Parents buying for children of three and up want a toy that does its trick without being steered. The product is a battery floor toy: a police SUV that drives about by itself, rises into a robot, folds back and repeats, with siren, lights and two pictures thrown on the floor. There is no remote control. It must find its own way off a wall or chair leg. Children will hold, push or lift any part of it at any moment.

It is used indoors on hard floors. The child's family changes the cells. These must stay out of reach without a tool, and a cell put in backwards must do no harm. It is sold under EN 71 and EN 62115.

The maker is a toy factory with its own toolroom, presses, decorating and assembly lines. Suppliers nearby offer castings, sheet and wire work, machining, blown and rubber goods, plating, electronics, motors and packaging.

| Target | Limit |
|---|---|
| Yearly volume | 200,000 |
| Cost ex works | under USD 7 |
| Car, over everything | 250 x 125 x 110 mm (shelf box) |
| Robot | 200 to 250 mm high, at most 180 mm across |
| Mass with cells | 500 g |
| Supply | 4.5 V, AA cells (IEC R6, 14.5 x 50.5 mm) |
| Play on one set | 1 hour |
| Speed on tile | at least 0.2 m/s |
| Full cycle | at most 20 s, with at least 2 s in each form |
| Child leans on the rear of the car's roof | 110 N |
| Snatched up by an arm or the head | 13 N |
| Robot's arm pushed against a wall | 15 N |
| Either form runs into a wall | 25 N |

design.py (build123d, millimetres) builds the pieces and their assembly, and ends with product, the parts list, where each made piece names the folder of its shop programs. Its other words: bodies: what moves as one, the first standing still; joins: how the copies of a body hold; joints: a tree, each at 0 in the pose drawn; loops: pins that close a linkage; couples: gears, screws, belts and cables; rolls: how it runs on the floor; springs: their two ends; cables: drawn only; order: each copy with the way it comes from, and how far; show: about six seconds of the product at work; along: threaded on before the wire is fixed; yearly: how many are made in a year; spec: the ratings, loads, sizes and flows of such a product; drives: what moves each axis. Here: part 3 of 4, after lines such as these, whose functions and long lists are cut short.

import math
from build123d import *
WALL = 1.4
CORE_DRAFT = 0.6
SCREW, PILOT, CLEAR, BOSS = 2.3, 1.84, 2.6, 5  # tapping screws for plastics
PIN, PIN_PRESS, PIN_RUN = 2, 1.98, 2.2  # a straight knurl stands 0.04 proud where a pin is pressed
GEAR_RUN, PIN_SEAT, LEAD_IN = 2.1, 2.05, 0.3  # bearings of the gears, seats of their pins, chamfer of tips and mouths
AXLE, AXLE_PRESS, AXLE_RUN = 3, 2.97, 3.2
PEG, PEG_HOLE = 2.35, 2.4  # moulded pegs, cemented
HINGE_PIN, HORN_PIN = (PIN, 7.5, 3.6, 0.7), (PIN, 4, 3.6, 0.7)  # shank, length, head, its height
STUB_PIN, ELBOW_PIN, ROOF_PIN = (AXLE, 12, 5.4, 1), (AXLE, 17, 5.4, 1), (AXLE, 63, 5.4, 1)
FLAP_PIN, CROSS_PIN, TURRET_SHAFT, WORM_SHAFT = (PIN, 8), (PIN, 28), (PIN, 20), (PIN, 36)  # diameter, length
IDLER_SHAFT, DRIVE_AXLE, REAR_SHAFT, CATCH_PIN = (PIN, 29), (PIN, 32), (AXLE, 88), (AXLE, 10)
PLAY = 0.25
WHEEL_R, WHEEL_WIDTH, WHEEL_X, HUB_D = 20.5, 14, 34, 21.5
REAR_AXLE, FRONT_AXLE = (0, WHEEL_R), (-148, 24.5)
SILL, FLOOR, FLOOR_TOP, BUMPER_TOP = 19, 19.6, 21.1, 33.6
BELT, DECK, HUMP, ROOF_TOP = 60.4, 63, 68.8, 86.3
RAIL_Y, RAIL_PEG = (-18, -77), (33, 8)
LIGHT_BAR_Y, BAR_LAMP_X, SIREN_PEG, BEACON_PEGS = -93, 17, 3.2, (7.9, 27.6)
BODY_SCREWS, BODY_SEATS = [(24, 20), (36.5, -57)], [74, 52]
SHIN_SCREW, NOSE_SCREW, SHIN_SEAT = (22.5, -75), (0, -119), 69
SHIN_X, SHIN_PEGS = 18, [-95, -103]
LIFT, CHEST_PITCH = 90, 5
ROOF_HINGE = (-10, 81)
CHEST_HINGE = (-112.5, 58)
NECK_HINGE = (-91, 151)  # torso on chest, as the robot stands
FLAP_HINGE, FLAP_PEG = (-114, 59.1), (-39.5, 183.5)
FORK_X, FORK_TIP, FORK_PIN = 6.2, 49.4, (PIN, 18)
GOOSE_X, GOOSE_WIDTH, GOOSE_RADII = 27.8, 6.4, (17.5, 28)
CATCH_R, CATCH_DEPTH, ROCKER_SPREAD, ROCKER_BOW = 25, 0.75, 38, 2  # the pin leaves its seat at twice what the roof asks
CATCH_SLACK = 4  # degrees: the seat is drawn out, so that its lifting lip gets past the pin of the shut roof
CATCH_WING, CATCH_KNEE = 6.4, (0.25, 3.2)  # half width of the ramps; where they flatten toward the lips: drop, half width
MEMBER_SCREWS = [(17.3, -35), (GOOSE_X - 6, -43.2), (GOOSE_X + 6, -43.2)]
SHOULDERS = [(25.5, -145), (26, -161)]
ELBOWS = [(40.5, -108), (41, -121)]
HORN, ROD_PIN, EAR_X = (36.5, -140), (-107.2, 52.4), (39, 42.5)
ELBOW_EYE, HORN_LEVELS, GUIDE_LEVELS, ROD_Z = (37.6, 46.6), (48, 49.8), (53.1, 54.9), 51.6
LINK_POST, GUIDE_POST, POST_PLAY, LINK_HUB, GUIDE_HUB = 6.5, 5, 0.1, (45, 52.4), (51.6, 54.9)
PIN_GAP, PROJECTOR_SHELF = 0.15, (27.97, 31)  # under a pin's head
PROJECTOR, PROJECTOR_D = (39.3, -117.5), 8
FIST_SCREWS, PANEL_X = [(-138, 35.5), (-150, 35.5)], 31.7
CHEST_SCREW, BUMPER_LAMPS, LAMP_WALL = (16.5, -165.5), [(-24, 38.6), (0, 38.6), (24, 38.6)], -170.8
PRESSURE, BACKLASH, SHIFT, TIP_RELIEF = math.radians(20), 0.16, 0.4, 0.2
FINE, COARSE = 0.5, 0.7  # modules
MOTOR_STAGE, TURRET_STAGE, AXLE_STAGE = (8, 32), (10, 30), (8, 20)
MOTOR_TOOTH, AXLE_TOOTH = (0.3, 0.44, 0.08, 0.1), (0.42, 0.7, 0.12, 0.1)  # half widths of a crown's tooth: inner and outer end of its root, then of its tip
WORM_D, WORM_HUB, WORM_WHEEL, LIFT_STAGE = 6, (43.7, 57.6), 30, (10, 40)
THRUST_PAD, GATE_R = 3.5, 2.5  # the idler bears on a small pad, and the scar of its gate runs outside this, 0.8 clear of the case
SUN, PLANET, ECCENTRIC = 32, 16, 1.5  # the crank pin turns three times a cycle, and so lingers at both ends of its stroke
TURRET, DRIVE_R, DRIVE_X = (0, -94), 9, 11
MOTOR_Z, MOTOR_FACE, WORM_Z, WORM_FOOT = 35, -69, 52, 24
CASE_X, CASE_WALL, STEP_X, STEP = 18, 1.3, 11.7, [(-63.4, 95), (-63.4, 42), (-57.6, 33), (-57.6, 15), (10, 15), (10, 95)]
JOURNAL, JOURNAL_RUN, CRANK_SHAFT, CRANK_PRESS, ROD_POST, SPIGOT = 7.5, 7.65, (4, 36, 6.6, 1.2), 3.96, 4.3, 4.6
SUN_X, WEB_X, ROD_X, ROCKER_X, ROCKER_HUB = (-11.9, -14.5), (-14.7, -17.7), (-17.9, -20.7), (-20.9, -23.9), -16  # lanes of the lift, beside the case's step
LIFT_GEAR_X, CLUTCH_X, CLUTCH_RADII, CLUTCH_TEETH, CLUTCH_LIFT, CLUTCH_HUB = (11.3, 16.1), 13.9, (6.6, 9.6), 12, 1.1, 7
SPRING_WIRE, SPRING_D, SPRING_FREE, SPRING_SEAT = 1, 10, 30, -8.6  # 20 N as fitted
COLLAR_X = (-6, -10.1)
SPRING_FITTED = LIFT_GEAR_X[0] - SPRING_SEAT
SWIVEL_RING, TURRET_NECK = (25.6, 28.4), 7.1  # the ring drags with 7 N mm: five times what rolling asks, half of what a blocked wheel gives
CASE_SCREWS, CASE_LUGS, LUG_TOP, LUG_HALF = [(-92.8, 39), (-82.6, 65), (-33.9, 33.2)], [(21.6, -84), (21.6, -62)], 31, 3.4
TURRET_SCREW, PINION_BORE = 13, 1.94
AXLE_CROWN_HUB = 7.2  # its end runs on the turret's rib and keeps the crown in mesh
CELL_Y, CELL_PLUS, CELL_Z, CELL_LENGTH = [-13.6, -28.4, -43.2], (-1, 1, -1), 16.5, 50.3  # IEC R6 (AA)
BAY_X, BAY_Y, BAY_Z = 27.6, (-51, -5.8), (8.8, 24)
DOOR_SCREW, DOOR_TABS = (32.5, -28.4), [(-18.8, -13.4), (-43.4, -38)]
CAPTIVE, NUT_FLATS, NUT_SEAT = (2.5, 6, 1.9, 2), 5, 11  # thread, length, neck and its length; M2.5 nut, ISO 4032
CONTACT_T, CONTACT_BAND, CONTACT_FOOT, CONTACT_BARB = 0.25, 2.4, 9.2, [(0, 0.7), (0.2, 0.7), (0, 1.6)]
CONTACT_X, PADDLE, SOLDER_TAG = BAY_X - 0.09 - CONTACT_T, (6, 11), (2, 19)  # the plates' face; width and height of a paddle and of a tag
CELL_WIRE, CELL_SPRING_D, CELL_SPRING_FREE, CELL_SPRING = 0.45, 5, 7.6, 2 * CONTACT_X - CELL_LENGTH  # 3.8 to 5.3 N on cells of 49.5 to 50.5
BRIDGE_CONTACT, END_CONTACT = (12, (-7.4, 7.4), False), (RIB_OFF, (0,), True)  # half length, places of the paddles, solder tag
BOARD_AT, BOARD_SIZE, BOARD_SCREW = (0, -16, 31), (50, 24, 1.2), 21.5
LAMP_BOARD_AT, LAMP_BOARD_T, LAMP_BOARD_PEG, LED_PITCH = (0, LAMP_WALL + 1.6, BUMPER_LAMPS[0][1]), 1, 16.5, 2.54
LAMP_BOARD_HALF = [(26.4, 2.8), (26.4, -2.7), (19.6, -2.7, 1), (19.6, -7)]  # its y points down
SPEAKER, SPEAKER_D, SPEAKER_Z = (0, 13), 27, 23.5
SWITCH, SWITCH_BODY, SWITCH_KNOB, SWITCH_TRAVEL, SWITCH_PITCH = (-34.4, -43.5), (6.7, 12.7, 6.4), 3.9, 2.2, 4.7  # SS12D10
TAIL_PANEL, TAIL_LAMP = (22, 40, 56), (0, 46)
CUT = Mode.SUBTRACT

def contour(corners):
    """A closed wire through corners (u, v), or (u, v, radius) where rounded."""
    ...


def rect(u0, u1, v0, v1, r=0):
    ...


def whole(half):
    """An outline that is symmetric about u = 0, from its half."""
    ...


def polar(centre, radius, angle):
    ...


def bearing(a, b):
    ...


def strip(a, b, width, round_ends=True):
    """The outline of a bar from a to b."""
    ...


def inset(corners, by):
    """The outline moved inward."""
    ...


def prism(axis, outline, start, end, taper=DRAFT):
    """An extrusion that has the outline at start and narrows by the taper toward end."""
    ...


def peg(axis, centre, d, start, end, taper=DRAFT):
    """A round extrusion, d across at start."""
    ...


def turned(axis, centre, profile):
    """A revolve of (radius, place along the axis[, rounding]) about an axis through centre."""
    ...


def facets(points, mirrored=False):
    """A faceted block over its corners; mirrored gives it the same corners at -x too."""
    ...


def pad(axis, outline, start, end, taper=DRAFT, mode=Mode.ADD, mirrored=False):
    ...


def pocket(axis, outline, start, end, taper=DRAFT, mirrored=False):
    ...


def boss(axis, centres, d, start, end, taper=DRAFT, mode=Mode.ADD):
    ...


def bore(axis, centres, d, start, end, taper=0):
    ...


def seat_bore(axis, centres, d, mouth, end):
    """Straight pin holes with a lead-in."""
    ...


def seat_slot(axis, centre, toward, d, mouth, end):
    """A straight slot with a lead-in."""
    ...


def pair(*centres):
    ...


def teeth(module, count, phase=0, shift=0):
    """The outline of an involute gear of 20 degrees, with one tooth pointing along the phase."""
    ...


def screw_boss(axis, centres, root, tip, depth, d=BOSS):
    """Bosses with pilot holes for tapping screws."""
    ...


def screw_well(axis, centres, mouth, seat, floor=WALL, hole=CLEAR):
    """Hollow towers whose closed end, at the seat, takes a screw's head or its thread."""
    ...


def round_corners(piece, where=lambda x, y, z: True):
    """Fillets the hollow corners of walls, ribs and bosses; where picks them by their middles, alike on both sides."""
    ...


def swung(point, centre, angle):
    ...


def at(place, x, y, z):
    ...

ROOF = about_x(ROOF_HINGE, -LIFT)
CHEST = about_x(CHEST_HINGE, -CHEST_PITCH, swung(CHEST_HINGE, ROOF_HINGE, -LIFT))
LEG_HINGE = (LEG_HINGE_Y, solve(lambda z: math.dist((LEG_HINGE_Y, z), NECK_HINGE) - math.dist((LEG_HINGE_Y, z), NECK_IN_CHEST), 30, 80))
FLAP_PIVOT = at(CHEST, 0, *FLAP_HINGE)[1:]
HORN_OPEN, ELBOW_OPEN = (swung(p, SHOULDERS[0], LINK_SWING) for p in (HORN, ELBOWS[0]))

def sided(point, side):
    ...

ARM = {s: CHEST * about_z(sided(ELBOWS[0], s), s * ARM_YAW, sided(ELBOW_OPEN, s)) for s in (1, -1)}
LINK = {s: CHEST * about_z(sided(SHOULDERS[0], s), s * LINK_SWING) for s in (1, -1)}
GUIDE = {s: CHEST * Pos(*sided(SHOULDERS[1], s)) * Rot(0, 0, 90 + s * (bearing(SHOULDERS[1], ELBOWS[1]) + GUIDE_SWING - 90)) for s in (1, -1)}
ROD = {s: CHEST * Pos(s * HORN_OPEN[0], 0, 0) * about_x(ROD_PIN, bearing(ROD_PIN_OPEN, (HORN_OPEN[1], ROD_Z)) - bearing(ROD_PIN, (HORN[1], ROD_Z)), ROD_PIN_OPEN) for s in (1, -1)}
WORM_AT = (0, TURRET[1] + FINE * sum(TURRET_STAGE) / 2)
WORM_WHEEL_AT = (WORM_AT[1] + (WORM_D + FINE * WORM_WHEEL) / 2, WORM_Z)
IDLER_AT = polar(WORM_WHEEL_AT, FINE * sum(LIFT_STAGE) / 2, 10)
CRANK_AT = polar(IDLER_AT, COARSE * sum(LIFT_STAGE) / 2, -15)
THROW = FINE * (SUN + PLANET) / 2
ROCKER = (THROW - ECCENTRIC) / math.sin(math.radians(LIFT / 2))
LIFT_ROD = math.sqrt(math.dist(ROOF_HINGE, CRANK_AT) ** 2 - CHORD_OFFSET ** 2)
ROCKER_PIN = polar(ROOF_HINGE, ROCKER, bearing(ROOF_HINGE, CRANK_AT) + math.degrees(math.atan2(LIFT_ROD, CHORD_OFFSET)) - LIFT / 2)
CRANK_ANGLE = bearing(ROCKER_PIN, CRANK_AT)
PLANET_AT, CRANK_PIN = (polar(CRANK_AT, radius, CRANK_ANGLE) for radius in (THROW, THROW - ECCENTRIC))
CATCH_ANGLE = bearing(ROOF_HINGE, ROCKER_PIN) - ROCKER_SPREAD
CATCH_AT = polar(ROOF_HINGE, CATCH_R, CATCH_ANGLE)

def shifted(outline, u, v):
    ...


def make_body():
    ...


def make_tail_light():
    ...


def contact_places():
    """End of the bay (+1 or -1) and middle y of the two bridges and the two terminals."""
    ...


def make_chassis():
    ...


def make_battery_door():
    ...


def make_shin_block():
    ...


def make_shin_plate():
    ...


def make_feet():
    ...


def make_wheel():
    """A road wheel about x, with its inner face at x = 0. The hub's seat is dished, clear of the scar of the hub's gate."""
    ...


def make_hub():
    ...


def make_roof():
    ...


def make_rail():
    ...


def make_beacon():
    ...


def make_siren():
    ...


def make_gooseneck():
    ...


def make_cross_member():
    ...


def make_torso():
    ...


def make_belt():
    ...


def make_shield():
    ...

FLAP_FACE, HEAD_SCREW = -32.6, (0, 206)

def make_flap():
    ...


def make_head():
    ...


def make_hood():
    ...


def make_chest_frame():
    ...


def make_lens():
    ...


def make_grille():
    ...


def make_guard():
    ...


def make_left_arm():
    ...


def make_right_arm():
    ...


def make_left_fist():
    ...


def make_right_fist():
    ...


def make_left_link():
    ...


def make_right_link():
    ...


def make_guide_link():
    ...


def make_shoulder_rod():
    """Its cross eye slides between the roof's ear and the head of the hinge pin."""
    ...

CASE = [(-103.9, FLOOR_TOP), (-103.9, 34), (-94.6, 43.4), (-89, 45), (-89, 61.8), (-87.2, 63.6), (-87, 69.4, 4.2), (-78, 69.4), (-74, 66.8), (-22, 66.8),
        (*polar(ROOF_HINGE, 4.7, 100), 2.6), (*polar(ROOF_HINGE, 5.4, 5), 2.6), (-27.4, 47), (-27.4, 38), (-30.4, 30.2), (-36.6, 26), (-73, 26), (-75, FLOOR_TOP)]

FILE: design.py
def case_half(right):
    """A half of the gearbox, open toward x = 0. The right one takes the screws' heads, and steps in for the crank."""
    inner, (_, near, far) = CASE_X - CASE_WALL, CASE_SCREWS
    with BuildPart() as case:
        pad("x", CASE, 0, CASE_X, CORE_DRAFT)
        room = prism("x", inset(CASE, 1.2), 0, inner, CORE_DRAFT)
        add((room - prism("x", inset(STEP, -CASE_WALL), CASE_X, STEP_X - CASE_WALL, CORE_DRAFT)).solids() if right else room, mode=CUT)
        # shelves with half bearings for the turret's neck and the worm shaft, and the motor's cradle
        pad("x", rect(-103, -80.6, 21.8, 25.9), inner + 0.1, 0, CORE_DRAFT)
        pocket("x", rect(-98.6, -82, 23.1, 24.6), CASE_X + 0.1, 5.2, CORE_DRAFT)
        pad("x", [(-88.4, 58.4), (-81, 58.4), (-81, 62.2), (-84, 62.2), (-86.6, 64.6), (-88.4, 61.4)], inner + 0.1, 0, CORE_DRAFT)
        pad("x", [(-91.4, 41.2), (-80.4, 41.2), (-80.4, 43.6), (-88.4, 43.6), (-88.4, 44.7), (-93, 43.2)], inner + 0.1, 0, CORE_DRAFT)
        bore("z", [TURRET], TURRET_NECK + 0.12, 20.4, 26.2, CORE_DRAFT)
        bore("z", [WORM_AT], GEAR_RUN, 23, WORM_FOOT + WORM_SHAFT[1] + 0.05)  # the worm's thrust lifts the shaft's tip to the end of this bore
        rear_stop = [] if right else [MOTOR_FACE + 25.85]  # in the right half the motor slides forward into mesh
        for y in (MOTOR_FACE - 0.85, MOTOR_FACE + 4, MOTOR_FACE + 21, *rear_stop):
            pad("x", rect(y - 0.85, y + 0.85, 26.6, 43.8 if y < -60 else 33.6), inner + 0.1, 0, CORE_DRAFT)
        # seats of the cross shafts, which are pressed to the floor of the right ones
        for centre, (tip, floor) in zip((WORM_WHEEL_AT, IDLER_AT), ((1.7, 10), (6.6, 10.8)) if right else ((10.4, CASE_X), (16.1, CASE_X))):
            boss("x", [centre], 5 if right or centre != IDLER_AT else THRUST_PAD, inner + 0.1, tip, CORE_DRAFT)
            seat_bore("x", [centre], PIN_PRESS if right else PIN_SEAT, tip, floor)
        for x, y in CASE_LUGS:
            pad("x", rect(y - LUG_HALF, y + LUG_HALF, LUG_TOP - 2, LUG_TOP), CASE_X - 0.1, x + 2.6, 0.5)
            pocket("z", [(x - 1.3, y - 1.3, 1.3), (x + 4, y - 1.4), (x + 4, y + 1.4), (x - 1.3, y + 1.3, 1.3)], LUG_TOP - 3, LUG_TOP + 1, 0)
        screw_well("x", CASE_SCREWS, CASE_X, 0, *(() if right else (7.4, PILOT)))
        if right:
            pocket("x", STEP, CASE_X + 0.01, STEP_X, CORE_DRAFT)
        round_corners(case, lambda x, y, z: not (x > 16 and -85 < y < -76 and z > 43))
        if right:
            race = lambda x, wide, narrow: turned("x", CRANK_AT, [(THROW - wide, x), (THROW - narrow, x - 0.6), (THROW + narrow, x - 0.6), (THROW + wide, x)])
            add(race(STEP_X - CASE_WALL, 2.1, 1.5))
            add(race(STEP_X, 1.6, 1), mode=CUT)  # the scar of the planet gear's gate runs in this groove
        add(prism("y", motor_can(0.05), MOTOR_FACE - 0.05, MOTOR_FACE + (29 if right else 25.05), 0), mode=CUT)
        bore("y", [(0, MOTOR_Z)], 6.2, MOTOR_FACE - 2, MOTOR_FACE)
        bore("y", [(0, MOTOR_Z)], 10.2, MOTOR_FACE + 25, MOTOR_FACE + 27.2)
        mouth = (STEP_X - CASE_WALL if right else inner) - 0.8  # of the roof pin's seat
        add((peg("x", ROOF_HINGE, 8, mouth + 0.9, mouth) & prism("x", inset(CASE, 0.7), 0, CASE_X, 0)).solids())
        if right:
            pad("x", teeth(FINE, SUN, CRANK_ANGLE).moved(Pos(*CRANK_AT)), STEP_X, -SUN_X[1], 0)
            boss("x", [ROOF_HINGE], 6, STEP_X, -ROCKER_HUB - 0.2)
            seat_slot("x", ROOF_HINGE, near, AXLE + 0.05, mouth, -ROCKER_HUB)
            boss("x", [near, far], SPIGOT, 0, -1.2, 3)  # spigots that line up the halves: the one beside the gears in a hole, the other in a slot
            bore("x", CASE_SCREWS, CLEAR, -1.2, 0)
        else:
            end = GOOSE_X - GOOSE_WIDTH / 2 - PLAY
            boss("x", [ROOF_HINGE], 5.8, CASE_X - 0.1, end)
            add(facets([(x, *p) for x, reach, width in ((CASE_X - 0.1, 8.4, 1.6), (24, 2.4, 1.3)) for p in strip(ROOF_HINGE, polar(ROOF_HINGE, reach, 236), width, False)]))
            seat_bore("x", [ROOF_HINGE], AXLE_PRESS, end, mouth)
            seat_bore("x", [near], SPIGOT + 0.04, 0, 1.3)
            seat_slot("x", far, near, SPIGOT + 0.04, 0, 1.3)
        seat_bore("x", [CRANK_AT], JOURNAL_RUN, *((-SUN_X[1], STEP_X - CASE_WALL) if right else (inner, CASE_X)))
        pocket("x", rect(-29.5, -26, 39.5, 43), 0, 2.4, 0)  # way out for the motor's leads
    return case.part


def make_left_case():
    return case_half(False)


def make_right_case():
    return mirror(case_half(True), Plane.YZ)


def motor_can(play=0):
    """Size 130: 20 across, with two flats 15 apart."""
    r, flat = 10 + play, 7.5 + play
    x, low, high = math.sqrt(r ** 2 - flat ** 2), MOTOR_Z - flat, MOTOR_Z + flat
    return Wire([Edge.make_three_point_arc((x, low), (r, MOTOR_Z), (x, high)), Edge.make_line((x, high), (-x, high)),
                 Edge.make_three_point_arc((-x, high), (-r, MOTOR_Z), (-x, low)), Edge.make_line((-x, low), (x, low))])


def crown(count, inner, outer, root, tip, halves, phase):
    """Face teeth about z, from the root plane to the tip plane."""
    corners = [(r, z) for z in (root, tip) for r in (inner, outer)]
    tooth = facets([(r, s * half, z) for s in (1, -1) for (r, z), half in zip(corners, halves)])
    return [tooth.rotate(Axis.Z, phase + 360 * k / count) for k in range(count)]


def make_pinion():
    with BuildPart() as pinion:
        pad("z", teeth(FINE, MOTOR_STAGE[0], 0, SHIFT), 0, 4, 0)
        seat_bore("z", [(0, 0)], PINION_BORE, 4, 0)
    return pinion.part


def make_crown_gear():
    r, root = FINE * MOTOR_STAGE[1] / 2, MOTOR_Z - 2.85
    with BuildPart() as gear:
        pad("z", teeth(FINE, TURRET_STAGE[0], -90, SHIFT), 26.1, 31, 0)
        boss("z", [(0, 0)], 2 * r + 2.2, 31, root, 0)
        boss("z", [(0, 0)], 4.6, root, 34.4, 0)
        add(crown(MOTOR_STAGE[1], r - 0.3, r + 1, root - 0.05, root + 1.05, MOTOR_TOOTH, 90 + 180 / MOTOR_STAGE[1]))
        seat_bore("z", [(0, 0)], PIN_PRESS, 34.4, 26)
    return gear.part


def make_turret_gear():
    with BuildPart() as gear:
        pad("z", teeth(FINE, TURRET_STAGE[1], 90 + 180 / TURRET_STAGE[1], -SHIFT), 26.6, 29.2, 0)
        boss("z", [(0, 0)], 8.6, 26.6, 26.1, 0)
        boss("z", [(0, 0)], 5, 29.2, 30.2, 0)  # gated on top, 0.8 under the crown gear
        seat_bore("z", [(0, 0)], PIN_PRESS, 26.1, 31)
    return gear.part


def make_worm():
    lead, r = math.pi * FINE, WORM_D / 2
    with BuildPart() as worm:
        boss("z", [(0, 0)], WORM_D + 2 * FINE, WORM_Z - 4, WORM_Z + 4, 0)
        groove = Solid.sweep(Plane.XZ * Face(contour([(r - 0.65, -0.2), (r + 0.6, -0.65), (r + 0.6, 0.65), (r - 0.65, 0.2)])), Wire([Edge.make_helix(lead, lead, r)]), is_frenet=True)
        for k in range(-4, 4):
            add(Pos(0, 0, WORM_Z + (k - 0.25) * lead) * groove, mode=CUT)
        boss("z", [(0, 0)], 4.2, *WORM_HUB, 0)  # gated on top, 0.8 under the upper shelf
        seat_bore("z", [(0, 0)], PIN_PRESS, *WORM_HUB)
    return worm.part


def make_worm_wheel():
    with BuildPart() as gear:
        pad("x", teeth(FINE, WORM_WHEEL, 180), -1.3, 1.3, 0)
        boss("x", [(0, 0)], 6.9, 1.3, 6.4)
        pad("x", teeth(FINE, LIFT_STAGE[0], bearing(WORM_WHEEL_AT, IDLER_AT), SHIFT), 6.4, 10.2, 0)
        seat_bore("x", [(0, 0)], GEAR_RUN, -1.3, 10.2)
    return gear.part


def make_idler():
    with BuildPart() as gear:
        pad("x", teeth(FINE, LIFT_STAGE[1], bearing(IDLER_AT, WORM_WHEEL_AT) + 180 / LIFT_STAGE[1], -SHIFT), 6.8, 9.8, 0)
        pad("x", teeth(COARSE, LIFT_STAGE[0], bearing(IDLER_AT, CRANK_AT), SHIFT), 9.8, 15.9, 0)
        boss("x", [(0, 0)], 5, 6.8, -6.4)
        seat_bore("x", [(0, 0)], GEAR_RUN, 15.9, 6.8)
        add(turned("x", (0, 0), [(0, -6.4), (1.35, -6.4), (1.2, 6.2), (GEAR_RUN / 2, 6.8), (0, 6.8)]), mode=CUT)  # the sleeve is only a spacer
    return gear.part


def ratchet(way, phase):
    """The face teeth of the safety clutch, about x, with flanks at 45 degrees."""
    half = math.tan(math.radians(90 / CLUTCH_TEETH - 0.3))
    tooth = facets([(CLUTCH_X + way * rise, r, s * (r * half - rise)) for r in CLUTCH_RADII for s in (1, -1) for rise in (-CLUTCH_LIFT / 2 - 0.1, CLUTCH_LIFT / 2 - 0.05)])
    return [tooth.rotate(Axis.X, phase + 360 * k / CLUTCH_TEETH) for k in range(CLUTCH_TEETH)]


def make_lift_gear():
    """It slides back against the spring when the clutch slips."""
    back, front = LIFT_GEAR_X
    floor, seat = CLUTCH_X - 0.6, CLUTCH_X + 0.6
    with BuildPart() as gear:
        pad("x", teeth(COARSE, LIFT_STAGE[1], bearing(CRANK_AT, IDLER_AT) + 180 / LIFT_STAGE[1], -SHIFT), back, front, 0)
        add(turned("x", (0, 0), [(0, front), (0, seat), (5.1, seat), (5.2, floor), (10.8, floor), (11, front)]), mode=CUT)
        add(ratchet(1, 0))
        bore("x", [(0, 0)], CLUTCH_HUB + 0.2, back, front)
    return gear.part


def make_clutch_dog():
    """It is pressed up to the shaft's head; its sleeve stops the collar."""
    seat = CLUTCH_X + 0.6
    with BuildPart() as dog:
        boss("x", [(0, 0)], 2 * CLUTCH_RADII[1] + 1, seat, 16.4, 0)
        boss("x", [(0, 0)], JOURNAL, 16.4, CASE_X + 0.4, 0)
        boss("x", [(0, 0)], CLUTCH_HUB, seat, COLLAR_X[0], 0.5)
        add(ratchet(-1, 180 / CLUTCH_TEETH))
        seat_bore("x", [(0, 0)], CRANK_PRESS, CASE_X + 0.4, 8.6)
        bore("x", [(0, 0)], CRANK_SHAFT[0] + 0.4, COLLAR_X[0], 8.6, 0.5)
    return dog.part


def make_clutch_collar():
    with BuildPart() as collar:
        boss("x", [(0, 0)], SPRING_D + 1.6, SPRING_SEAT, COLLAR_X[1], 0)
        boss("x", [(0, 0)], 7.6, SPRING_SEAT, COLLAR_X[0], 0)
        seat_bore("x", [(0, 0)], CRANK_PRESS, *COLLAR_X)
    return collar.part


def make_clutch_spring():
    with BuildPart() as spring:
        boss("z", [(0, 0)], SPRING_D, 0, SPRING_FITTED, 0)
        bore("z", [(0, 0)], SPRING_D - 2 * SPRING_WIRE, 0, SPRING_FITTED)
    return spring.part


def make_crank():
    """It carries the planet gear round the fixed sun on the case, and is pressed up to the collar."""
    planet = polar((0, 0), THROW, CRANK_ANGLE)
    with BuildPart() as crank:
        pad("x", strip((0, 0), planet, JOURNAL + 3.1), *WEB_X, 0)
        boss("x", [(0, 0)], JOURNAL, WEB_X[0], COLLAR_X[1], 0.5)
        seat_bore("x", [planet], JOURNAL_RUN, *WEB_X)
        seat_bore("x", [(0, 0)], CRANK_PRESS, COLLAR_X[1], WEB_X[1])
    return crank.part


def make_planet_gear():
    pin, shoulder = polar((0, 0), -ECCENTRIC, CRANK_ANGLE), WEB_X[1] - 0.1
    with BuildPart() as gear:
        pad("x", teeth(FINE, PLANET, CRANK_ANGLE + 180 + 180 / PLANET), *SUN_X, 0)
        boss("x", [(0, 0)], JOURNAL, SUN_X[1], shoulder, 0.5)
        boss("x", [pin], ROD_POST, shoulder, ROD_X[1] - 0.2, 0.5)
        bore("x", [pin], PILOT, ROD_X[1] - 0.2, SUN_X[0] - 1.2, CORE_DRAFT)
        bore("x", [polar((0, 0), ECCENTRIC, CRANK_ANGLE)], 2, SUN_X[0], shoulder + 1.2, CORE_DRAFT)
    return gear.part


def make_lift_rod():
    eyes = [(0, 0), (LIFT_ROD, 0)]
    with BuildPart() as rod:
        pad("x", strip(*eyes, 5.4), *ROD_X, 0)
        boss("x", eyes, 7.4, *ROD_X, 0)
        seat_bore("x", eyes, ROD_POST + 0.2, *ROD_X)
    return rod.part


def make_rocker():
    """It turns the right gooseneck by the catch pin. A hand on the roof bends the bow and lifts the pin out; the next stroke picks it up again on a ramp."""
    pin_r = CATCH_PIN[0] / 2
    seat = CATCH_R - pin_r
    ends = [polar((0, 0), seat - 1.8, side * ROCKER_SPREAD) for side in (1, -1)]
    post, lip = polar((0, 0), ROCKER, ROCKER_SPREAD), seat + CATCH_DEPTH
    neck, ramp = [(ends[0][0], 1.6), (seat - 3.6, 1.6)], [(seat - 2.2, CATCH_WING), (seat - 1.2, CATCH_WING), (lip - CATCH_KNEE[0], CATCH_KNEE[1]), (lip, 1.4)]
    nose = neck + [swung(corner, (0, 0), CATCH_SLACK) for corner in ramp] + [(u, -v) for u, v in reversed(neck + ramp)]
    with BuildPart() as rocker:
        for end in ends:
            pad("x", strip((0, 0), end, 3), *ROCKER_X, 0)
        pad("x", strip(*ends, ROCKER_BOW, False), *ROCKER_X, 0)
        pad("x", nose, *ROCKER_X, 0)
        pocket("x", strip(*(polar((0, 0), CATCH_R + 0.04, angle) for angle in (0, CATCH_SLACK)), 2 * pin_r), *ROCKER_X, 0)
        boss("x", [post], 6.4, *ROCKER_X, 0)
        boss("x", [post], ROD_POST, ROCKER_X[0], ROD_X[0] + 0.2, 0.5)
        bore("x", [post], PILOT, ROD_X[0] + 0.2, ROCKER_X[1], CORE_DRAFT)
        for end in (ROCKER_HUB, GOOSE_WIDTH / 2 + 0.2 - GOOSE_X):
            boss("x", [(0, 0)], 7, ROCKER_X[1], end, 0.5)
        seat_bore("x", [(0, 0)], AXLE + 0.1, ROCKER_HUB, -GOOSE_X)
    return rocker.part


def make_carrier():
    with BuildPart() as carrier:
        boss("z", [(0, 0)], 37.2, 4.6, 20.4)
        bore("z", [(0, 0)], 34.6, 4.6, 19.1, 1)
        boss("z", [(0, 0)], SWIVEL_RING[1], 20.3, FLOOR_TOP, 0)
        bore("z", [(0, 0)], SWIVEL_RING[0], 20.5, FLOOR_TOP)
        boss("z", [(0, 0)], TURRET_NECK, 20.4, 25.9, CORE_DRAFT)
        boss("z", [(0, 0)], 5, 19.2, 16.2)
        seat_bore("z", [(0, 0)], GEAR_RUN, 16.2, 26)
        for x0, x1 in ((7.2, 8.7), (13.3, 15.6)):
            pad("z", rect(x0, x1, -3.6, 3.6), 19.2, DRIVE_R - 1.1, CORE_DRAFT, mirrored=True)
        pocket("x", [(-1.1, DRIVE_R + 1.05, 1.05), (1.1, DRIVE_R + 1.05, 1.05), (1.15, 7), (-1.15, 7)], -16.2, 16.2, 0)
        screw_boss("z", [(0, TURRET_SCREW), (0, -TURRET_SCREW)], 19.2, 7, 9)
    return carrier.part


def make_turret_cover():
    with BuildPart() as cover:
        boss("z", [(0, 0)], 37.2, 4.6, 3.2, 12)
        pocket("z", rect(DRIVE_X - 2.4, DRIVE_X + 2.4, -8.4, 8.4, 0.5), 3, 5, 0, True)
        pocket("z", rect(1.4, 4.4, -4.2, 4.2), 3, 5, 0)
        pad("z", rect(13.6, 15.6, -3.4, 3.4), 4.5, DRIVE_R - 1.1, mirrored=True)
        screw_well("z", [(0, TURRET_SCREW), (0, -TURRET_SCREW)], 3.2, 7)
    return cover.part


def make_axle_crown():
    """About z; its teeth look toward -z, where the turret's pinion stands."""
    r = FINE * AXLE_STAGE[1] / 2
    with BuildPart() as gear:
        boss("z", [(0, 0)], 2 * r + 1.6, 2.8, 4, 0)
        boss("z", [(0, 0)], 4.6, 4, AXLE_CROWN_HUB, 0)
        add(crown(AXLE_STAGE[1], r - 0.3, r + 0.75, 2.85, 1.8, AXLE_TOOTH, 180 / AXLE_STAGE[1]))
        seat_bore("z", [(0, 0)], PIN_PRESS, 2.8, AXLE_CROWN_HUB)
    return gear.part


def drive_wheel(hole):
    with BuildPart() as wheel:
        add(turned("x", (0, 0), [(hole / 2, LEAD_IN - 2), (hole / 2 + LEAD_IN, -2), (2.4, -2), (2.5, -0.7), (5.6, -0.7), (5.7, -2), (7, -2), (7, 2), (5.7, 2), (5.6, 0.7), (2.5, 0.7), (2.4, 2),
                                 (hole / 2 + LEAD_IN, 2), (hole / 2, 2 - LEAD_IN)]))
    return wheel.part


def make_drive_wheel():
    return drive_wheel(PIN_PRESS)


def make_idle_wheel():
    return drive_wheel(PIN_RUN)


def make_tyre():
    with BuildPart() as tyre:
        add(turned("x", (0, 0), [(6.82, -1.9), (DRIVE_R, -1.9, 0.8), (DRIVE_R, 1.9, 0.8), (6.82, 1.9)]))
    return tyre.part


# ---------------------------------------------------------------- steel pins and shafts, along z
def shaft(d, length):
    with BuildPart() as rod:
        boss("z", [(0, 0)], d, 0, length, 0)
        chamfer(rod.edges().filter_by(GeomType.CIRCLE), LEAD_IN)
    return rod.part


def headed(d, length, head, height):
    """A pin whose head bears at z = 0, with its shank toward -z."""
    with BuildPart() as pin:
        add(turned("z", (0, 0), [(0, height), (head / 2, height, 0.25), (head / 2, 0), (d / 2, 0), (d / 2, LEAD_IN - length), (d / 2 - LEAD_IN, -length), (0, -length)]))
    return pin.part


def make_hinge_pin():
    return headed(*HINGE_PIN)


def make_horn_pin():
    return headed(*HORN_PIN)


def make_stub_pin():
    return headed(*STUB_PIN)


def make_elbow_pin():
    return headed(*ELBOW_PIN)


def make_catch_pin():
    return shaft(*CATCH_PIN)


def make_roof_pin():
    return headed(*ROOF_PIN)


def make_flap_pin():
    return shaft(*FLAP_PIN)


def make_fork_pin():
    return shaft(*FORK_PIN)


def make_cross_pin():
    return shaft(*CROSS_PIN)


def make_turret_shaft():
    return shaft(*TURRET_SHAFT)


def make_worm_shaft():
    return shaft(*WORM_SHAFT)


def make_idler_shaft():
    return shaft(*IDLER_SHAFT)


def make_drive_axle():
    return shaft(*DRIVE_AXLE)


def make_rear_axle():
    return shaft(*REAR_SHAFT)


def make_crank_shaft():
    return headed(*CRANK_SHAFT)


# ---------------------------------------------------------------- electrics and standard parts
def contact_rim(half, paddles, tag):
    """The upper edge of a contact plate, from left to right."""
    (width, height), (tag_width, tag_height) = PADDLE, SOLDER_TAG
    side = [(width / 2, CONTACT_BAND), (width / 2, height), *([(tag_width / 2, height), (tag_width / 2, tag_height)] if tag else [])]
    return [(-half, CONTACT_BAND), *(corner for x in paddles for corner in shifted(whole(side)[::-1], x, 0)), (half, CONTACT_BAND)]


def contact(half, paddles, tag):
    """A flat plate whose barbed band stands in slots, with a paddle against the wall behind each cell."""
    edge = [(half, 0), *shifted(CONTACT_BARB, half, 0)]
    with BuildPart() as plate:
        pad("z", [*((-u, v) for u, v in edge), *contact_rim(half, paddles, tag), *edge[::-1]], 0, CONTACT_T, 0)
    return plate.part


def make_bridge_contact():
    return contact(*BRIDGE_CONTACT)


def make_end_contact():
    return contact(*END_CONTACT)


def make_cell_spring():
    with BuildPart() as spring:
        boss("z", [(0, 0)], CELL_SPRING_D, 0, CELL_SPRING, 0)
        bore("z", [(0, 0)], CELL_SPRING_D - 2 * CELL_WIRE, 0, CELL_SPRING)
    return spring.part


def make_door_screw():
    d, length, neck, neck_length = CAPTIVE
    with BuildPart() as screw:
        add(turned("z", (0, 0), [(0, 1.9), (1.7, 1.9), (2.5, 1.1), (2.5, 0), (neck / 2, 0), (neck / 2, -neck_length), (d / 2, -neck_length), (d / 2, LEAD_IN - length), (d / 2 - LEAD_IN, -length), (0, -length)]))
        cross_recess()
    return screw.part


def make_door_clip():
    with BuildPart() as clip:  # DIN 6799, for a groove of 1.9
        boss("z", [(0, 0)], 4.5, 0, 0.5, 0)
        bore("z", [(0, 0)], CAPTIVE[2], 0, 0.5)
        pocket("z", rect(0, 3, -0.8, 0.8), 0, 0.5, 0)
    return clip.part


def make_door_nut():
    with BuildPart() as nut:
        pad("z", [polar((0, 0), NUT_FLATS / math.sqrt(3), 60 * k) for k in range(6)], 0, 2, 0)
        bore("z", [(0, 0)], CAPTIVE[0], 0, 2)
    return nut.part


def make_board():
    length, width, thickness = BOARD_SIZE
    with BuildPart() as board:
        pad("z", rect(-length / 2, length / 2, -width / 2, width / 2), 0, thickness, 0)
        bore("z", pair((BOARD_SCREW, 0)), 2.7, 0, thickness)
    return board.part


def make_lamp_board():
    with BuildPart() as board:
        pad("z", whole(LAMP_BOARD_HALF), 0, LAMP_BOARD_T, 0)
        bore("z", pair((LAMP_BOARD_PEG, 0)), PEG_HOLE, 0, LAMP_BOARD_T)
        bore("z", [(x, side * LED_PITCH / 2) for x, _ in BUMPER_LAMPS for side in (1, -1)], 0.9, 0, LAMP_BOARD_T)
    return board.part


def cross_recess():
    for outline in (rect(-1.1, 1.1, -0.25, 0.25), rect(-0.25, 0.25, -1.1, 1.1)):
        pocket("z", outline, 2, 0.9, 0)


def tapping_screw(length, washer=0):
    with BuildPart() as screw:
        add(turned("z", (0, 0), [(0, 1.9), (1.45, 1.9), (2.2, 1.1), *([(2.2, 0.5), (washer / 2, 0.5), (washer / 2, 0)] if washer else [(2.2, 0)]),
                                 (SCREW / 2, 0), (SCREW / 2, 1.84 - length), (0.25, -length), (0, -length)]))
        cross_recess()
    return screw.part


def make_motor():
    with BuildPart() as motor:  # size 130
        pad("y", motor_can(), MOTOR_FACE, MOTOR_FACE + 25, 0)
        boss("y", [(0, MOTOR_Z)], 6, MOTOR_FACE, MOTOR_FACE - 1.6, 0)
        boss("y", [(0, MOTOR_Z)], 10, MOTOR_FACE + 25, MOTOR_FACE + 27, 0)
        pad("y", rect(7.3, 7.7, MOTOR_Z + 1, MOTOR_Z + 3), MOTOR_FACE + 25, MOTOR_FACE + 27.5, 0, mirrored=True)
        bore("y", [(0, MOTOR_Z)], PIN + 0.06, MOTOR_FACE - 2, MOTOR_FACE + 24.1)
    return motor.part


def make_motor_shaft():
    with BuildPart() as rotor:
        boss("y", [(0, MOTOR_Z)], PIN, MOTOR_FACE - 9.5, MOTOR_FACE + 24, 0)
    return rotor.part


def make_cell():
    with BuildPart() as cell:
        add(turned("z", (0, 0), [(0, 0), (6.75, 0), (7.15, 0.5), (7.15, 48.6), (6.75, 49.1), (2.55, 49.1), (2.55, CELL_LENGTH), (0, CELL_LENGTH)]))
    return cell.part


def make_lamp():
    with BuildPart() as lamp:
        add(turned("z", (0, 0), [(0, 0), (1.9, 0), (1.9, 1), (1.5, 1), (1.5, 5.16, 1.45), (0, 5.16)]))
        pad("z", rect(1, 1.5, -0.25, 0.25), 0, -4, 0, mirrored=True)
    return lamp.part


def make_projector():
    with BuildPart() as tube:
        add(turned("z", (0, 0), [(0, 1.2), (2.6, 1.6), (2.8, 0), (4, 0), (4, 7), (4.4, 7), (4.4, 8), (4, 8), (4, 18), (0, 18)]))
        pad("z", rect(1, 1.5, -0.25, 0.25), 18, 20, 0, mirrored=True)
    return tube.part


def make_speaker():
    with BuildPart() as speaker:
        add(turned("z", (0, 0), [(0, 0.8), (11.5, 0.5), (11.5, 0), (SPEAKER_D / 2, 0), (SPEAKER_D / 2, 2.2), (8, 3), (7.5, 5), (0, 5)]))
        pad("z", rect(1.5, 4.5, -12, -9), 2, 3.2, 0, mirrored=True)
    return speaker.part


def make_switch():
    x, y, height = SWITCH_BODY[0] / 2, SWITCH_BODY[1] / 2, SWITCH_BODY[2]
    knob, travel = SWITCH_KNOB / 2 + 0.05, SWITCH_TRAVEL / 2
    with BuildPart() as switch:
        pad("z", rect(-x, x, -y, y), 0, height, 0)
        pocket("z", rect(-knob, knob, -knob - travel, knob + travel), -1, 0.6, 0)
        pocket("z", rect(-knob - 0.5, knob + 0.5, -knob - travel - 2, knob + travel + 2), 0.4, 2.1, 0)
        for pin in (-SWITCH_PITCH, 0, SWITCH_PITCH):
            pad("z", rect(-0.65, 0.65, pin - 0.35, pin + 0.35), height, height + 4.4, 0)
    return switch.part


def make_switch_knob():
    stem = shifted(rect(-SWITCH_KNOB / 2, SWITCH_KNOB / 2, -SWITCH_KNOB / 2, SWITCH_KNOB / 2), 0, -SWITCH_TRAVEL / 2)
    with BuildPart() as knob:
        pad("z", stem, -5, 0.5, 0)
        pad("z", rect(stem[0][0] - 0.5, stem[1][0] + 0.5, stem[0][1] - 2, stem[2][1] + 2), 0.45, 2.05, 0)
    return knob.part


# ---------------------------------------------------------------- assembly
def facing(way, x, y, z, across=None):
    """A place whose z points along the way."""
    return Plane(origin=(x, y, z), x_dir=across, z_dir=way).location


UP, DOWN, LEFT, RIGHT, BACK, FRONT = (0, 0, 1), (0, 0, -1), (1, 0, 0), (-1, 0, 0), (0, 1, 0), (0, -1, 0)
SIDES = (1, -1)
HERE = Location()
TURN = {1: HERE, -1: Rot(0, 0, 180)}

if __name__ == "__main__":
    wheel, hub, gooseneck, rail, beacon, shin_plate = make_wheel(), make_hub(), make_gooseneck(), make_rail(), make_beacon(), make_shin_plate()
    guide_link, shoulder_rod, pinion, tyre, cell, lamp, projector = make_guide_link(), make_shoulder_rod(), make_pinion(), make_tyre(), make_cell(), make_lamp(), make_projector()
    hinge_pin, horn_pin, stub_pin, elbow_pin, bridge_contact, end_contact = make_hinge_pin(), make_horn_pin(), make_stub_pin(), make_elbow_pin(), make_bridge_contact(), make_end_contact()
    long_screw, short_screw, washer_screw, flap_pin, cross_pin = tapping_screw(8), tapping_screw(6), tapping_screw(5, 8), make_flap_pin(), make_cross_pin()
    cell_spring = make_cell_spring()
    wheels = [*(Pos(s * WHEEL_X, *REAR_AXLE) * TURN[s] for s in SIDES), *(ARM[s] * Pos(s * WHEEL_X, *FRONT_AXLE) * TURN[s] for s in SIDES)]
    bridges, terminals = ([facing((-end, 0, 0), end * (CONTACT_X + CONTACT_T), y, CONTACT_FOOT, (0, -end, 0)) for end, y in places] for places in contact_places())
    assembly = Compound(children=[
        HERE * make_chassis(),  # Chassis-1
        HERE * make_body(),  # Body-1
        HERE * make_tail_light(),  # Tail light-1
        HERE * make_shin_block(),  # Shin block-1
        *[Pos(s * SHIN_X, 0, 0) * shin_plate for s in SIDES],  # Shin plate
        HERE * make_feet(),  # Feet-1
        HERE * make_battery_door(),  # Battery door-1
        *[place * wheel for place in wheels],  # Wheel
        *[place * hub for place in wheels],  # Hub
        facing(LEFT, -REAR_SHAFT[1] / 2, *REAR_AXLE) * make_rear_axle(),  # Rear axle-1
        ROOF * make_roof(),  # Roof-1
        *[place * Pos(0, y, ROOF_TOP) * rail for place, y in zip((HERE, ROOF), RAIL_Y)],  # Rail
        ROOF * Pos(0, LIGHT_BAR_Y, ROOF_TOP) * beacon,  # Red beacon-1
        ROOF * Pos(0, LIGHT_BAR_Y, ROOF_TOP) * TURN[-1] * beacon,  # Blue beacon-1
        ROOF * Pos(0, LIGHT_BAR_Y, ROOF_TOP) * make_siren(),  # Siren cap-1
        *[ROOF * Pos(s * GOOSE_X, 0, 0) * gooseneck for s in SIDES],  # Gooseneck
        ROOF * make_cross_member(),  # Cross member-1
        HERE * make_torso(),  # Torso-1
        HERE * make_belt(),  # Belt-1
        HERE * make_shield(),  # Shield-1
        HERE * make_flap(),  # Head flap-1
        HERE * make_head(),  # Head-1
        CHEST * make_hood(),  # Hood-1
        CHEST * make_chest_frame(),  # Chest frame-1
        CHEST * make_lens(),  # Bumper lens-1
        CHEST * make_grille(),  # Grille-1
        CHEST * make_guard(),  # Brush guard-1
        ARM[1] * make_left_arm(),  # Left arm-1
        ARM[-1] * make_right_arm(),  # Right arm-1
        ARM[1] * make_left_fist(),  # Left fist-1
        ARM[-1] * make_right_fist(),  # Right fist-1
        LINK[1] * make_left_link(),  # Left shoulder link-1
        LINK[-1] * make_right_link(),  # Right shoulder link-1
        *[GUIDE[s] * guide_link for s in SIDES],  # Guide link
        *[ROD[s] * shoulder_rod for s in SIDES],  # Shoulder rod
        HERE * make_left_case(),  # Left gear case-1
        HERE * make_right_case(),  # Right gear case-1
        HERE * make_motor(),  # Motor-1
        HERE * make_motor_shaft(),  # Motor rotor-1
        facing(BACK, 0, MOTOR_FACE - 9.3, MOTOR_Z, DOWN) * pinion,  # Pinion-1
        Pos(*TURRET, 12) * pinion,  # Pinion-2
        Pos(*WORM_AT) * make_crown_gear(),  # Crown gear-1
        Pos(*WORM_AT) * make_worm(),  # Worm-1
        Pos(*WORM_AT, WORM_FOOT) * make_worm_shaft(),  # Worm shaft-1
        Pos(0, *WORM_WHEEL_AT) * make_worm_wheel(),  # Worm wheel-1
        facing(LEFT, -10, *WORM_WHEEL_AT) * cross_pin,  # Cross pin-1
        facing(LEFT, -14, *NECK_HINGE) * cross_pin,  # Cross pin-2
        Pos(0, *IDLER_AT) * make_idler(),  # Idler gear-1
        facing(LEFT, -10.8, *IDLER_AT) * make_idler_shaft(),  # Idler shaft-1
        facing(LEFT, -16, TURRET[1], DRIVE_R) * make_drive_axle(),  # Drive axle-1
        Pos(0, *CRANK_AT) * make_lift_gear(),  # Lift gear-1

        Pos(0, *CRANK_AT) * make_clutch_dog(),  # Clutch dog-1
        Pos(0, *CRANK_AT) * make_clutch_collar(),  # Clutch collar-1
        facing(LEFT, SPRING_SEAT, *CRANK_AT) * make_clutch_spring(),  # Clutch spring-1
        facing(LEFT, CASE_X + 0.4, *CRANK_AT) * make_crank_shaft(),  # Crank shaft-1
        Pos(0, *CRANK_AT) * make_crank(),  # Crank-1
        Pos(0, *CRANK_PIN) * Rot(CRANK_ANGLE + 180, 0, 0) * make_lift_rod(),  # Lift rod-1
        Pos(0, *PLANET_AT) * make_planet_gear(),  # Planet gear-1
        Pos(0, *ROOF_HINGE) * Rot(CATCH_ANGLE, 0, 0) * make_rocker(),  # Rocker-1
        facing(LEFT, -GOOSE_X - GOOSE_WIDTH / 2, *CATCH_AT) * make_catch_pin(),  # Catch pin-1
        Pos(*TURRET) * make_carrier(),  # Turret-1
        Pos(*TURRET) * make_turret_cover(),  # Turret cover-1
        Pos(*TURRET) * make_turret_gear(),  # Turret gear-1
        Pos(*TURRET, 10.6) * make_turret_shaft(),  # Turret shaft-1
        facing(LEFT, *TURRET, DRIVE_R, UP) * make_axle_crown(),  # Axle crown-1
        Pos(DRIVE_X, TURRET[1], DRIVE_R) * make_drive_wheel(),  # Drive wheel-1
        Pos(-DRIVE_X, TURRET[1], DRIVE_R) * make_idle_wheel(),  # Idle wheel-1
        *[Pos(s * DRIVE_X, TURRET[1], DRIVE_R) * tyre for s in SIDES],  # Tyre
        *[ROOF * facing((-s, 0, 0), s * (EAR_X[1] - HINGE_PIN[1]), *centre) * hinge_pin for centre in (CHEST_HINGE, ROD_PIN) for s in SIDES],  # Hinge pin
        *[ARM[s] * Pos(*sided(ELBOWS[1], s), GUIDE_LEVELS[1] + PIN_GAP) * hinge_pin for s in SIDES],  # Hinge pin
        *[LINK[s] * Pos(*sided(HORN, s), ROD_Z + 0.6) * horn_pin for s in SIDES],  # Horn pin
        *[ARM[s] * facing((-s, 0, 0), s * (PANEL_X - 0.15), *FRONT_AXLE) * stub_pin for s in SIDES],  # Stub pin
        *[facing((s, 0, 0), s * 34.15, *LEG_HINGE) * stub_pin for s in SIDES],  # Stub pin
        *[ARM[s] * Pos(*sided(ELBOWS[0], s), ELBOW_EYE[1] + PIN_GAP) * elbow_pin for s in SIDES],  # Elbow pin
        facing(LEFT, GOOSE_X + GOOSE_WIDTH / 2 + 0.15, *ROOF_HINGE) * make_roof_pin(),  # Roof pin-1
        *[facing((s, 0, 0), s * 11.2, *FLAP_PIVOT) * flap_pin for s in SIDES],  # Flap pin
        facing(LEFT, -FORK_PIN[1] / 2, *FLAP_PEG) * make_fork_pin(),  # Fork pin-1
        *[facing(DOWN, *sided(centre, s), seat - WALL) * long_screw for centre, seat in zip(BODY_SCREWS + [SHIN_SCREW], BODY_SEATS + [SHIN_SEAT]) for s in SIDES],  # Long screw
        *[Pos(*centre, LUG_TOP) * long_screw for centre in pair(*CASE_LUGS)],  # Long screw
        *[facing(RIGHT, -WALL, *centre) * long_screw for centre in CASE_SCREWS],  # Long screw
        *[facing(DOWN, 0, TURRET[1] + s * TURRET_SCREW, 7 - WALL) * long_screw for s in SIDES],  # Long screw
        facing(BACK, HEAD_SCREW[0], FLAP_FACE - 2.4 + WALL, HEAD_SCREW[1]) * long_screw,  # Long screw
        *[CHEST * facing(DOWN, *centre, 46.4) * long_screw for centre in pair(CHEST_SCREW)],  # Long screw
        facing(DOWN, *NOSE_SCREW, FLOOR - WALL) * short_screw,  # Short screw
        *[Pos(s * BOARD_SCREW, BOARD_AT[1], BOARD_AT[2] + BOARD_SIZE[2]) * short_screw for s in SIDES],  # Short screw
        *[ROOF * facing(DOWN, *centre, 78.7) * short_screw for centre in pair(*MEMBER_SCREWS)],  # Short screw
        *[ARM[s] * facing((-s, 0, 0), s * (PANEL_X - 1.3), *centre) * short_screw for s in SIDES for centre in FIST_SCREWS],  # Short screw
        *[CHEST * facing(DOWN, *sided(centre, s), z) * washer_screw for centre, z in zip(SHOULDERS, (LINK_HUB[0] - PIN_GAP, GUIDE_HUB[0] - PIN_GAP)) for s in SIDES],  # Washer screw
        facing(RIGHT, ROD_X[1] - 0.2, *CRANK_PIN) * washer_screw,  # Washer screw
        facing(LEFT, ROD_X[0] + 0.2, *ROCKER_PIN) * washer_screw,  # Washer screw
        *[place * bridge_contact for place in bridges],  # Bridge contact
        *[place * end_contact for place in terminals],  # End contact
        *[facing((plus, 0, 0), -plus * CONTACT_X, y, CELL_Z) * cell_spring for y, plus in zip(CELL_Y, CELL_PLUS)],  # Cell spring
        *[facing((plus, 0, 0), plus * (CONTACT_X - CELL_LENGTH), y, CELL_Z) * cell for y, plus in zip(CELL_Y, CELL_PLUS)],  # Cell
        facing(DOWN, *DOOR_SCREW, BAY_Z[0] - WALL) * make_door_screw(),  # Door screw-1
        Pos(*DOOR_SCREW, BAY_Z[0]) * make_door_clip(),  # Door clip-1
        Pos(*DOOR_SCREW, NUT_SEAT) * Rot(0, 0, 30) * make_door_nut(),  # Door nut-1
        Pos(*BOARD_AT) * make_board(),  # Board-1
        CHEST * facing(BACK, *LAMP_BOARD_AT, LEFT) * make_lamp_board(),  # Lamp board-1
        Pos(*SPEAKER, SPEAKER_Z) * make_speaker(),  # Speaker-1
        Pos(*SWITCH, FLOOR_TOP) * make_switch(),  # Switch-1
        Pos(*SWITCH, FLOOR_TOP) * make_switch_knob(),  # Switch knob-1
        *[CHEST * facing(FRONT, x, LAMP_WALL + 1, z, UP) * lamp for x, z in BUMPER_LAMPS],  # Lamp
        *[ROOF * Pos(s * BAR_LAMP_X, LIGHT_BAR_Y, ROOF_TOP + 1.3) * lamp for s in SIDES],  # Lamp
        facing(BACK, TAIL_LAMP[0], 23.4, TAIL_LAMP[1], LEFT) * lamp,  # Lamp
        *[ARM[s] * Pos(*sided(PROJECTOR, s), 20) * projector for s in SIDES],  # Projector
    ])

# ---------------------------------------------------------------- product
NAVY, BLACK, GUNMETAL, GOLD, NATURAL = "#343c68 plastic", "#1e1e20 plastic", "#66676a paint", "#e9b94c paint", "#ece8dc plastic"
GREY = "#505153 plastic"


def made(material, finish, *names):
    return {name: {"folder": name.lower().replace(" ", "_"), "material": material, "finish": finish} for name in names}


def copies(name, *numbers):
    return [f"{name}-{n}" for n in numbers]


def ones(*names):
    return [f"{name}-1" for name in names]


def hinge(name, on, moves, centre, axis, **more):
    return {"name": name, "type": "hinge", "on": on, "moves": moves, "at": list(centre), "axis": list(axis), **more}


def turned_by(place, way):
    return [b - a for a, b in zip(at(place, 0, 0, 0), at(place, *way))]


HAND = {1: "left", -1: "right"}
NUMBER = {1: 1, -1: 2}
CHEST_UP = turned_by(CHEST, UP)
SPRUNG_PLATES = ["Bridge contact-1", "Bridge contact-2", "End contact-2"]

pieces = {
    **made("ABS", NAVY, "Body", "Shin block", "Roof", "Hood", "Head flap", "Left arm", "Right arm"),
    **made("ABS", GREY, "Chassis", "Feet", "Battery door", "Chest frame", "Turret cover"),
    **made("ABS", BLACK, "Rail", "Gooseneck", "Cross member", "Left gear case", "Right gear case"),
    **made("PA6-GF30", BLACK, "Left shoulder link", "Right shoulder link", "Guide link"),
    **made("ABS", GUNMETAL, "Torso", "Head", "Left fist", "Right fist"),
    **made("ABS", "#8f9094 paint", "Shield", "Grille"),
    **made("ABS", GOLD, "Belt", "Shin plate"),
    **made("ABS", "#dcdde0 paint", "Brush guard"),
    **made("ABS", "chrome", "Hub"),
    **made("ABS", "#48494b plastic", "Wheel"),
    **made("PS", "clear", "Bumper lens", "Tail light"),
    **made("PS", "#e8e8e8 plastic", "Siren cap"),
    "Red beacon": {"folder": "beacon", "material": "PS", "finish": "#d8261c plastic"},
    "Blue beacon": {"folder": "beacon", "material": "PS", "finish": "#1840d8 plastic"},
    **made("acetal (POM)", NATURAL, "Pinion", "Worm", "Idler gear", "Turret gear", "Clutch dog", "Clutch collar", "Crank", "Planet gear", "Drive wheel", "Idle wheel"),
    **made("PA6", NATURAL, "Crown gear", "Worm wheel", "Lift gear", "Axle crown"),
    **made("acetal (POM)", BLACK, "Lift rod", "Rocker", "Shoulder rod", "Turret"),
    **made("TPE", "black rubber", "Tyre"),
    **made("cold-heading steel C10C", "nickel", "Hinge pin", "Horn pin", "Stub pin", "Elbow pin", "Roof pin", "Catch pin", "Flap pin", "Fork pin", "Cross pin"),
    **made("cold-heading steel C10C", "nickel", "Turret shaft", "Worm shaft", "Idler shaft", "Crank shaft", "Drive axle", "Rear axle"),
    **made("spring steel", "steel", "Clutch spring"),
    **made("steel DC01", "nickel", "Bridge contact", "End contact"),
    **made("spring steel", "nickel", "Cell spring"),
    **made("FR4", "green", "Board", "Lamp board"),
    "Long screw": {"bought": "TAPPING 2.3x8"},
    "Short screw": {"bought": "TAPPING 2.3x6"},
    "Washer screw": {"bought": "washer-head tapping screw PWA 2.3 x 5, washer 8", "material": "steel", "finish": "zinc steel", "grams": 0.3,
                     "threads": [{"male": True, "d": SCREW, "pitch": -1, "from": [0, 0, 0], "to": [0, 0, -5]}]},
    "Door screw": {"bought": "captive pan-head screw M2.5 x 6, neck 1.9 x 2", "material": "steel", "finish": "zinc steel", "grams": 0.4,
                   "threads": [{"male": True, "d": CAPTIVE[0], "pitch": 0.45, "from": [0, 0, -CAPTIVE[3]], "to": [0, 0, -CAPTIVE[1]]}]},
    "Door clip": {"bought": "DIN6799 1.9"},
    "Door nut": {"bought": "ISO4032 M2.5"},
    "Cell": {"bought": "CELL AA", "grams": 23},
    "Lamp": {"bought": "LED 3"},  # all 3 V 20 mA: white in the beacons and the tail, colour-cycling in the bumper
    "Motor": {"bought": "brushed DC motor, size 130, 4.5 V 1.5 W, 8000 rpm, with suppression capacitor", "material": "steel", "finish": "zinc steel", "grams": 16},
    "Motor rotor": {"bought": "brushed DC motor, size 130, 4.5 V 1.5 W, 8000 rpm, with suppression capacitor", "material": "steel", "finish": "steel", "grams": 0.8},
    "Projector": {"bought": "LED picture projector 8 x 18, 3 V 20 mA, with film and lens", "material": "ABS", "finish": BLACK, "grams": 1.2},
    "Speaker": {"bought": "speaker 27 mm, 8 ohm 0.25 W", "material": "steel", "finish": "zinc steel", "grams": 5},
    "Switch": {"bought": "slide switch SS12D10, 2 A", "material": "steel", "finish": "zinc steel", "grams": 1.2},
    "Switch knob": {"bought": "slide switch SS12D10, 2 A", "material": "acetal (POM)", "finish": BLACK, "grams": 0.2},
}

bodies = {
    "base": ["Chassis-1"],
    "rear wheels": ["Rear axle-1", *copies("Wheel", 1, 2), *copies("Hub", 1, 2)],
    # lift gear and spring turn with the crank here; at 0.3 N m the gear slides back 1 mm and ratchets
    "crank": ones("Crank", "Crank shaft", "Lift gear", "Clutch dog", "Clutch collar", "Clutch spring"),
    "planet": ["Planet gear-1", "Washer screw-5"],
    "lift rod": ["Lift rod-1"],
    "idler": ["Idler gear-1"],
    "worm wheel": ["Worm wheel-1"],
    "worm": ones("Worm", "Worm shaft", "Crown gear"),
    "rotor": ones("Motor rotor", "Pinion"),
    "turret shaft": ["Turret shaft-1", "Turret gear-1", "Pinion-2"],
    "turret": ones("Turret", "Turret cover") + copies("Long screw", 14, 15),
    "drive axle": ["Drive axle-1", "Axle crown-1", "Drive wheel-1", "Tyre-1"],
    "idle wheel": ["Idle wheel-1", "Tyre-2"],
    "switch": ["Switch knob-1"],
    # the rocker turns with the roof here; when the roof is forced it lets go of the catch pin
    "roof": [*ones("Roof", "Red beacon", "Blue beacon", "Siren cap", "Cross member", "Rocker", "Catch pin"), "Washer screw-6", "Rail-2", *copies("Gooseneck", 1, 2), *copies("Hinge pin", 1, 2, 3, 4),
             *copies("Short screw", *range(4, 10)), *copies("Lamp", 4, 5)],
    "torso": ones("Torso", "Belt", "Shield") + ["Cross pin-2"],
    "chest": [*ones("Hood", "Chest frame", "Bumper lens", "Grille", "Brush guard", "Lamp board"), *copies("Long screw", 17, 18), *copies("Washer screw", 1, 2, 3, 4), *copies("Lamp", 1, 2, 3)],
    "head": [*ones("Head", "Head flap", "Fork pin"), *copies("Flap pin", 1, 2), "Long screw-16"],
}
joints = [
    hinge("lift", "base", "crank", (0, *CRANK_AT), LEFT),
    hinge("planet", "crank", "planet", (sum(WEB_X) / 2, *PLANET_AT), LEFT),
    hinge("lift rod", "planet", "lift rod", (sum(ROD_X) / 2, *CRANK_PIN), LEFT),
    hinge("back", "base", "roof", (0, *ROOF_HINGE), LEFT, range=[-1, LIFT]),
    hinge("chest", "roof", "chest", at(CHEST, 0, *CHEST_HINGE), LEFT, range=[-86, 1.2]),
    hinge("hips", "base", "torso", (0, *LEG_HINGE), LEFT, range=[-1.2, 107.5]),
    hinge("head", "chest", "head", (0, *FLAP_PIVOT), LEFT, range=[-1.5, 89]),
    hinge("idler", "base", "idler", (0, *IDLER_AT), LEFT),
    hinge("worm wheel", "base", "worm wheel", (0, *WORM_WHEEL_AT), LEFT),
    hinge("worm", "base", "worm", (*WORM_AT, WORM_Z), UP),
    hinge("motor", "base", "rotor", (0, MOTOR_FACE, MOTOR_Z), BACK),
    hinge("turret shaft", "base", "turret shaft", (*TURRET, FLOOR_TOP), UP),
    hinge("swivel", "base", "turret", (*TURRET, FLOOR_TOP), UP),
    hinge("drive", "turret", "drive axle", (*TURRET, DRIVE_R), LEFT),
    hinge("idle wheel", "turret", "idle wheel", (-DRIVE_X, TURRET[1], DRIVE_R), LEFT),
    hinge("rear axle", "base", "rear wheels", (0, *REAR_AXLE), LEFT),
    {"name": "switch", "type": "slide", "on": "base", "moves": "switch", "at": [*SWITCH, FLOOR_TOP], "axis": list(BACK), "range": [0, SWITCH_TRAVEL], "holds_by": ["Switch knob-1", "Switch-1"]},
]
loops = [
    {"between": ["lift rod", "roof"], "at": [sum(ROD_X) / 2, *ROCKER_PIN], "axis": list(LEFT)},
    {"between": ["torso", "chest"], "at": [0, *NECK_HINGE], "axis": list(LEFT)},
    {"between": ["roof", "head"], "type": "slot", "at": [0, *FLAP_PEG], "axis": list(LEFT), "along": list(BACK)},
]
for s in SIDES:
    hand, n = HAND[s], NUMBER[s]
    bodies[f"{hand} rod"] = [f"Shoulder rod-{n}"]
    bodies[f"{hand} link"] = [f"{hand.title()} shoulder link-1", f"Horn pin-{n}"]
    bodies[f"{hand} guide"] = [f"Guide link-{n}"]
    bodies[f"{hand} arm"] = [*ones(f"{hand.title()} arm", f"{hand.title()} fist"), f"Projector-{n}", f"Elbow pin-{n}", f"Hinge pin-{n + 4}", *copies("Short screw", 2 * n + 8, 2 * n + 9)]
    bodies[f"{hand} wheel"] = [f"Wheel-{n + 2}", f"Hub-{n + 2}", f"Stub pin-{n}"]
    joints += [
        {"name": f"{hand} rod", "type": "turn-slide", "on": "roof", "moves": f"{hand} rod", "at": at(ROOF, s * HORN_OPEN[0], *ROD_PIN), "axis": list(LEFT), "range": {"slide": sorted((-0.1 * s, 1.5 * s)), "turn": [-90, 3]}},
        hinge(f"{hand} shoulder", "chest", f"{hand} link", at(CHEST, *sided(SHOULDERS[0], s), 50), [s * v for v in CHEST_UP], range=[-0.6, 52]),
        hinge(f"{hand} guide", "chest", f"{hand} guide", at(CHEST, *sided(SHOULDERS[1], s), 54), [s * v for v in CHEST_UP], range=[-0.6, 50]),
        hinge(f"{hand} elbow", f"{hand} link", f"{hand} arm", at(ARM[s], *sided(ELBOWS[0], s), sum(ELBOW_EYE) / 2), [s * v for v in CHEST_UP], range=[-60.4, 0.7]),
        hinge(f"{hand} wheel", f"{hand} arm", f"{hand} wheel", at(ARM[s], s * WHEEL_X, *FRONT_AXLE), turned_by(ARM[s], LEFT)),
    ]
    loops += [
        {"between": [f"{hand} rod", f"{hand} link"], "type": "ball", "at": at(CHEST, *sided(HORN_OPEN, s), ROD_Z), "axis": CHEST_UP},
        {"between": [f"{hand} guide", f"{hand} arm"], "at": at(ARM[s], *sided(ELBOWS[1], s), 54), "axis": CHEST_UP},
    ]


def joined(how, holder, *names):
    return [[name, holder, how] for name in names]
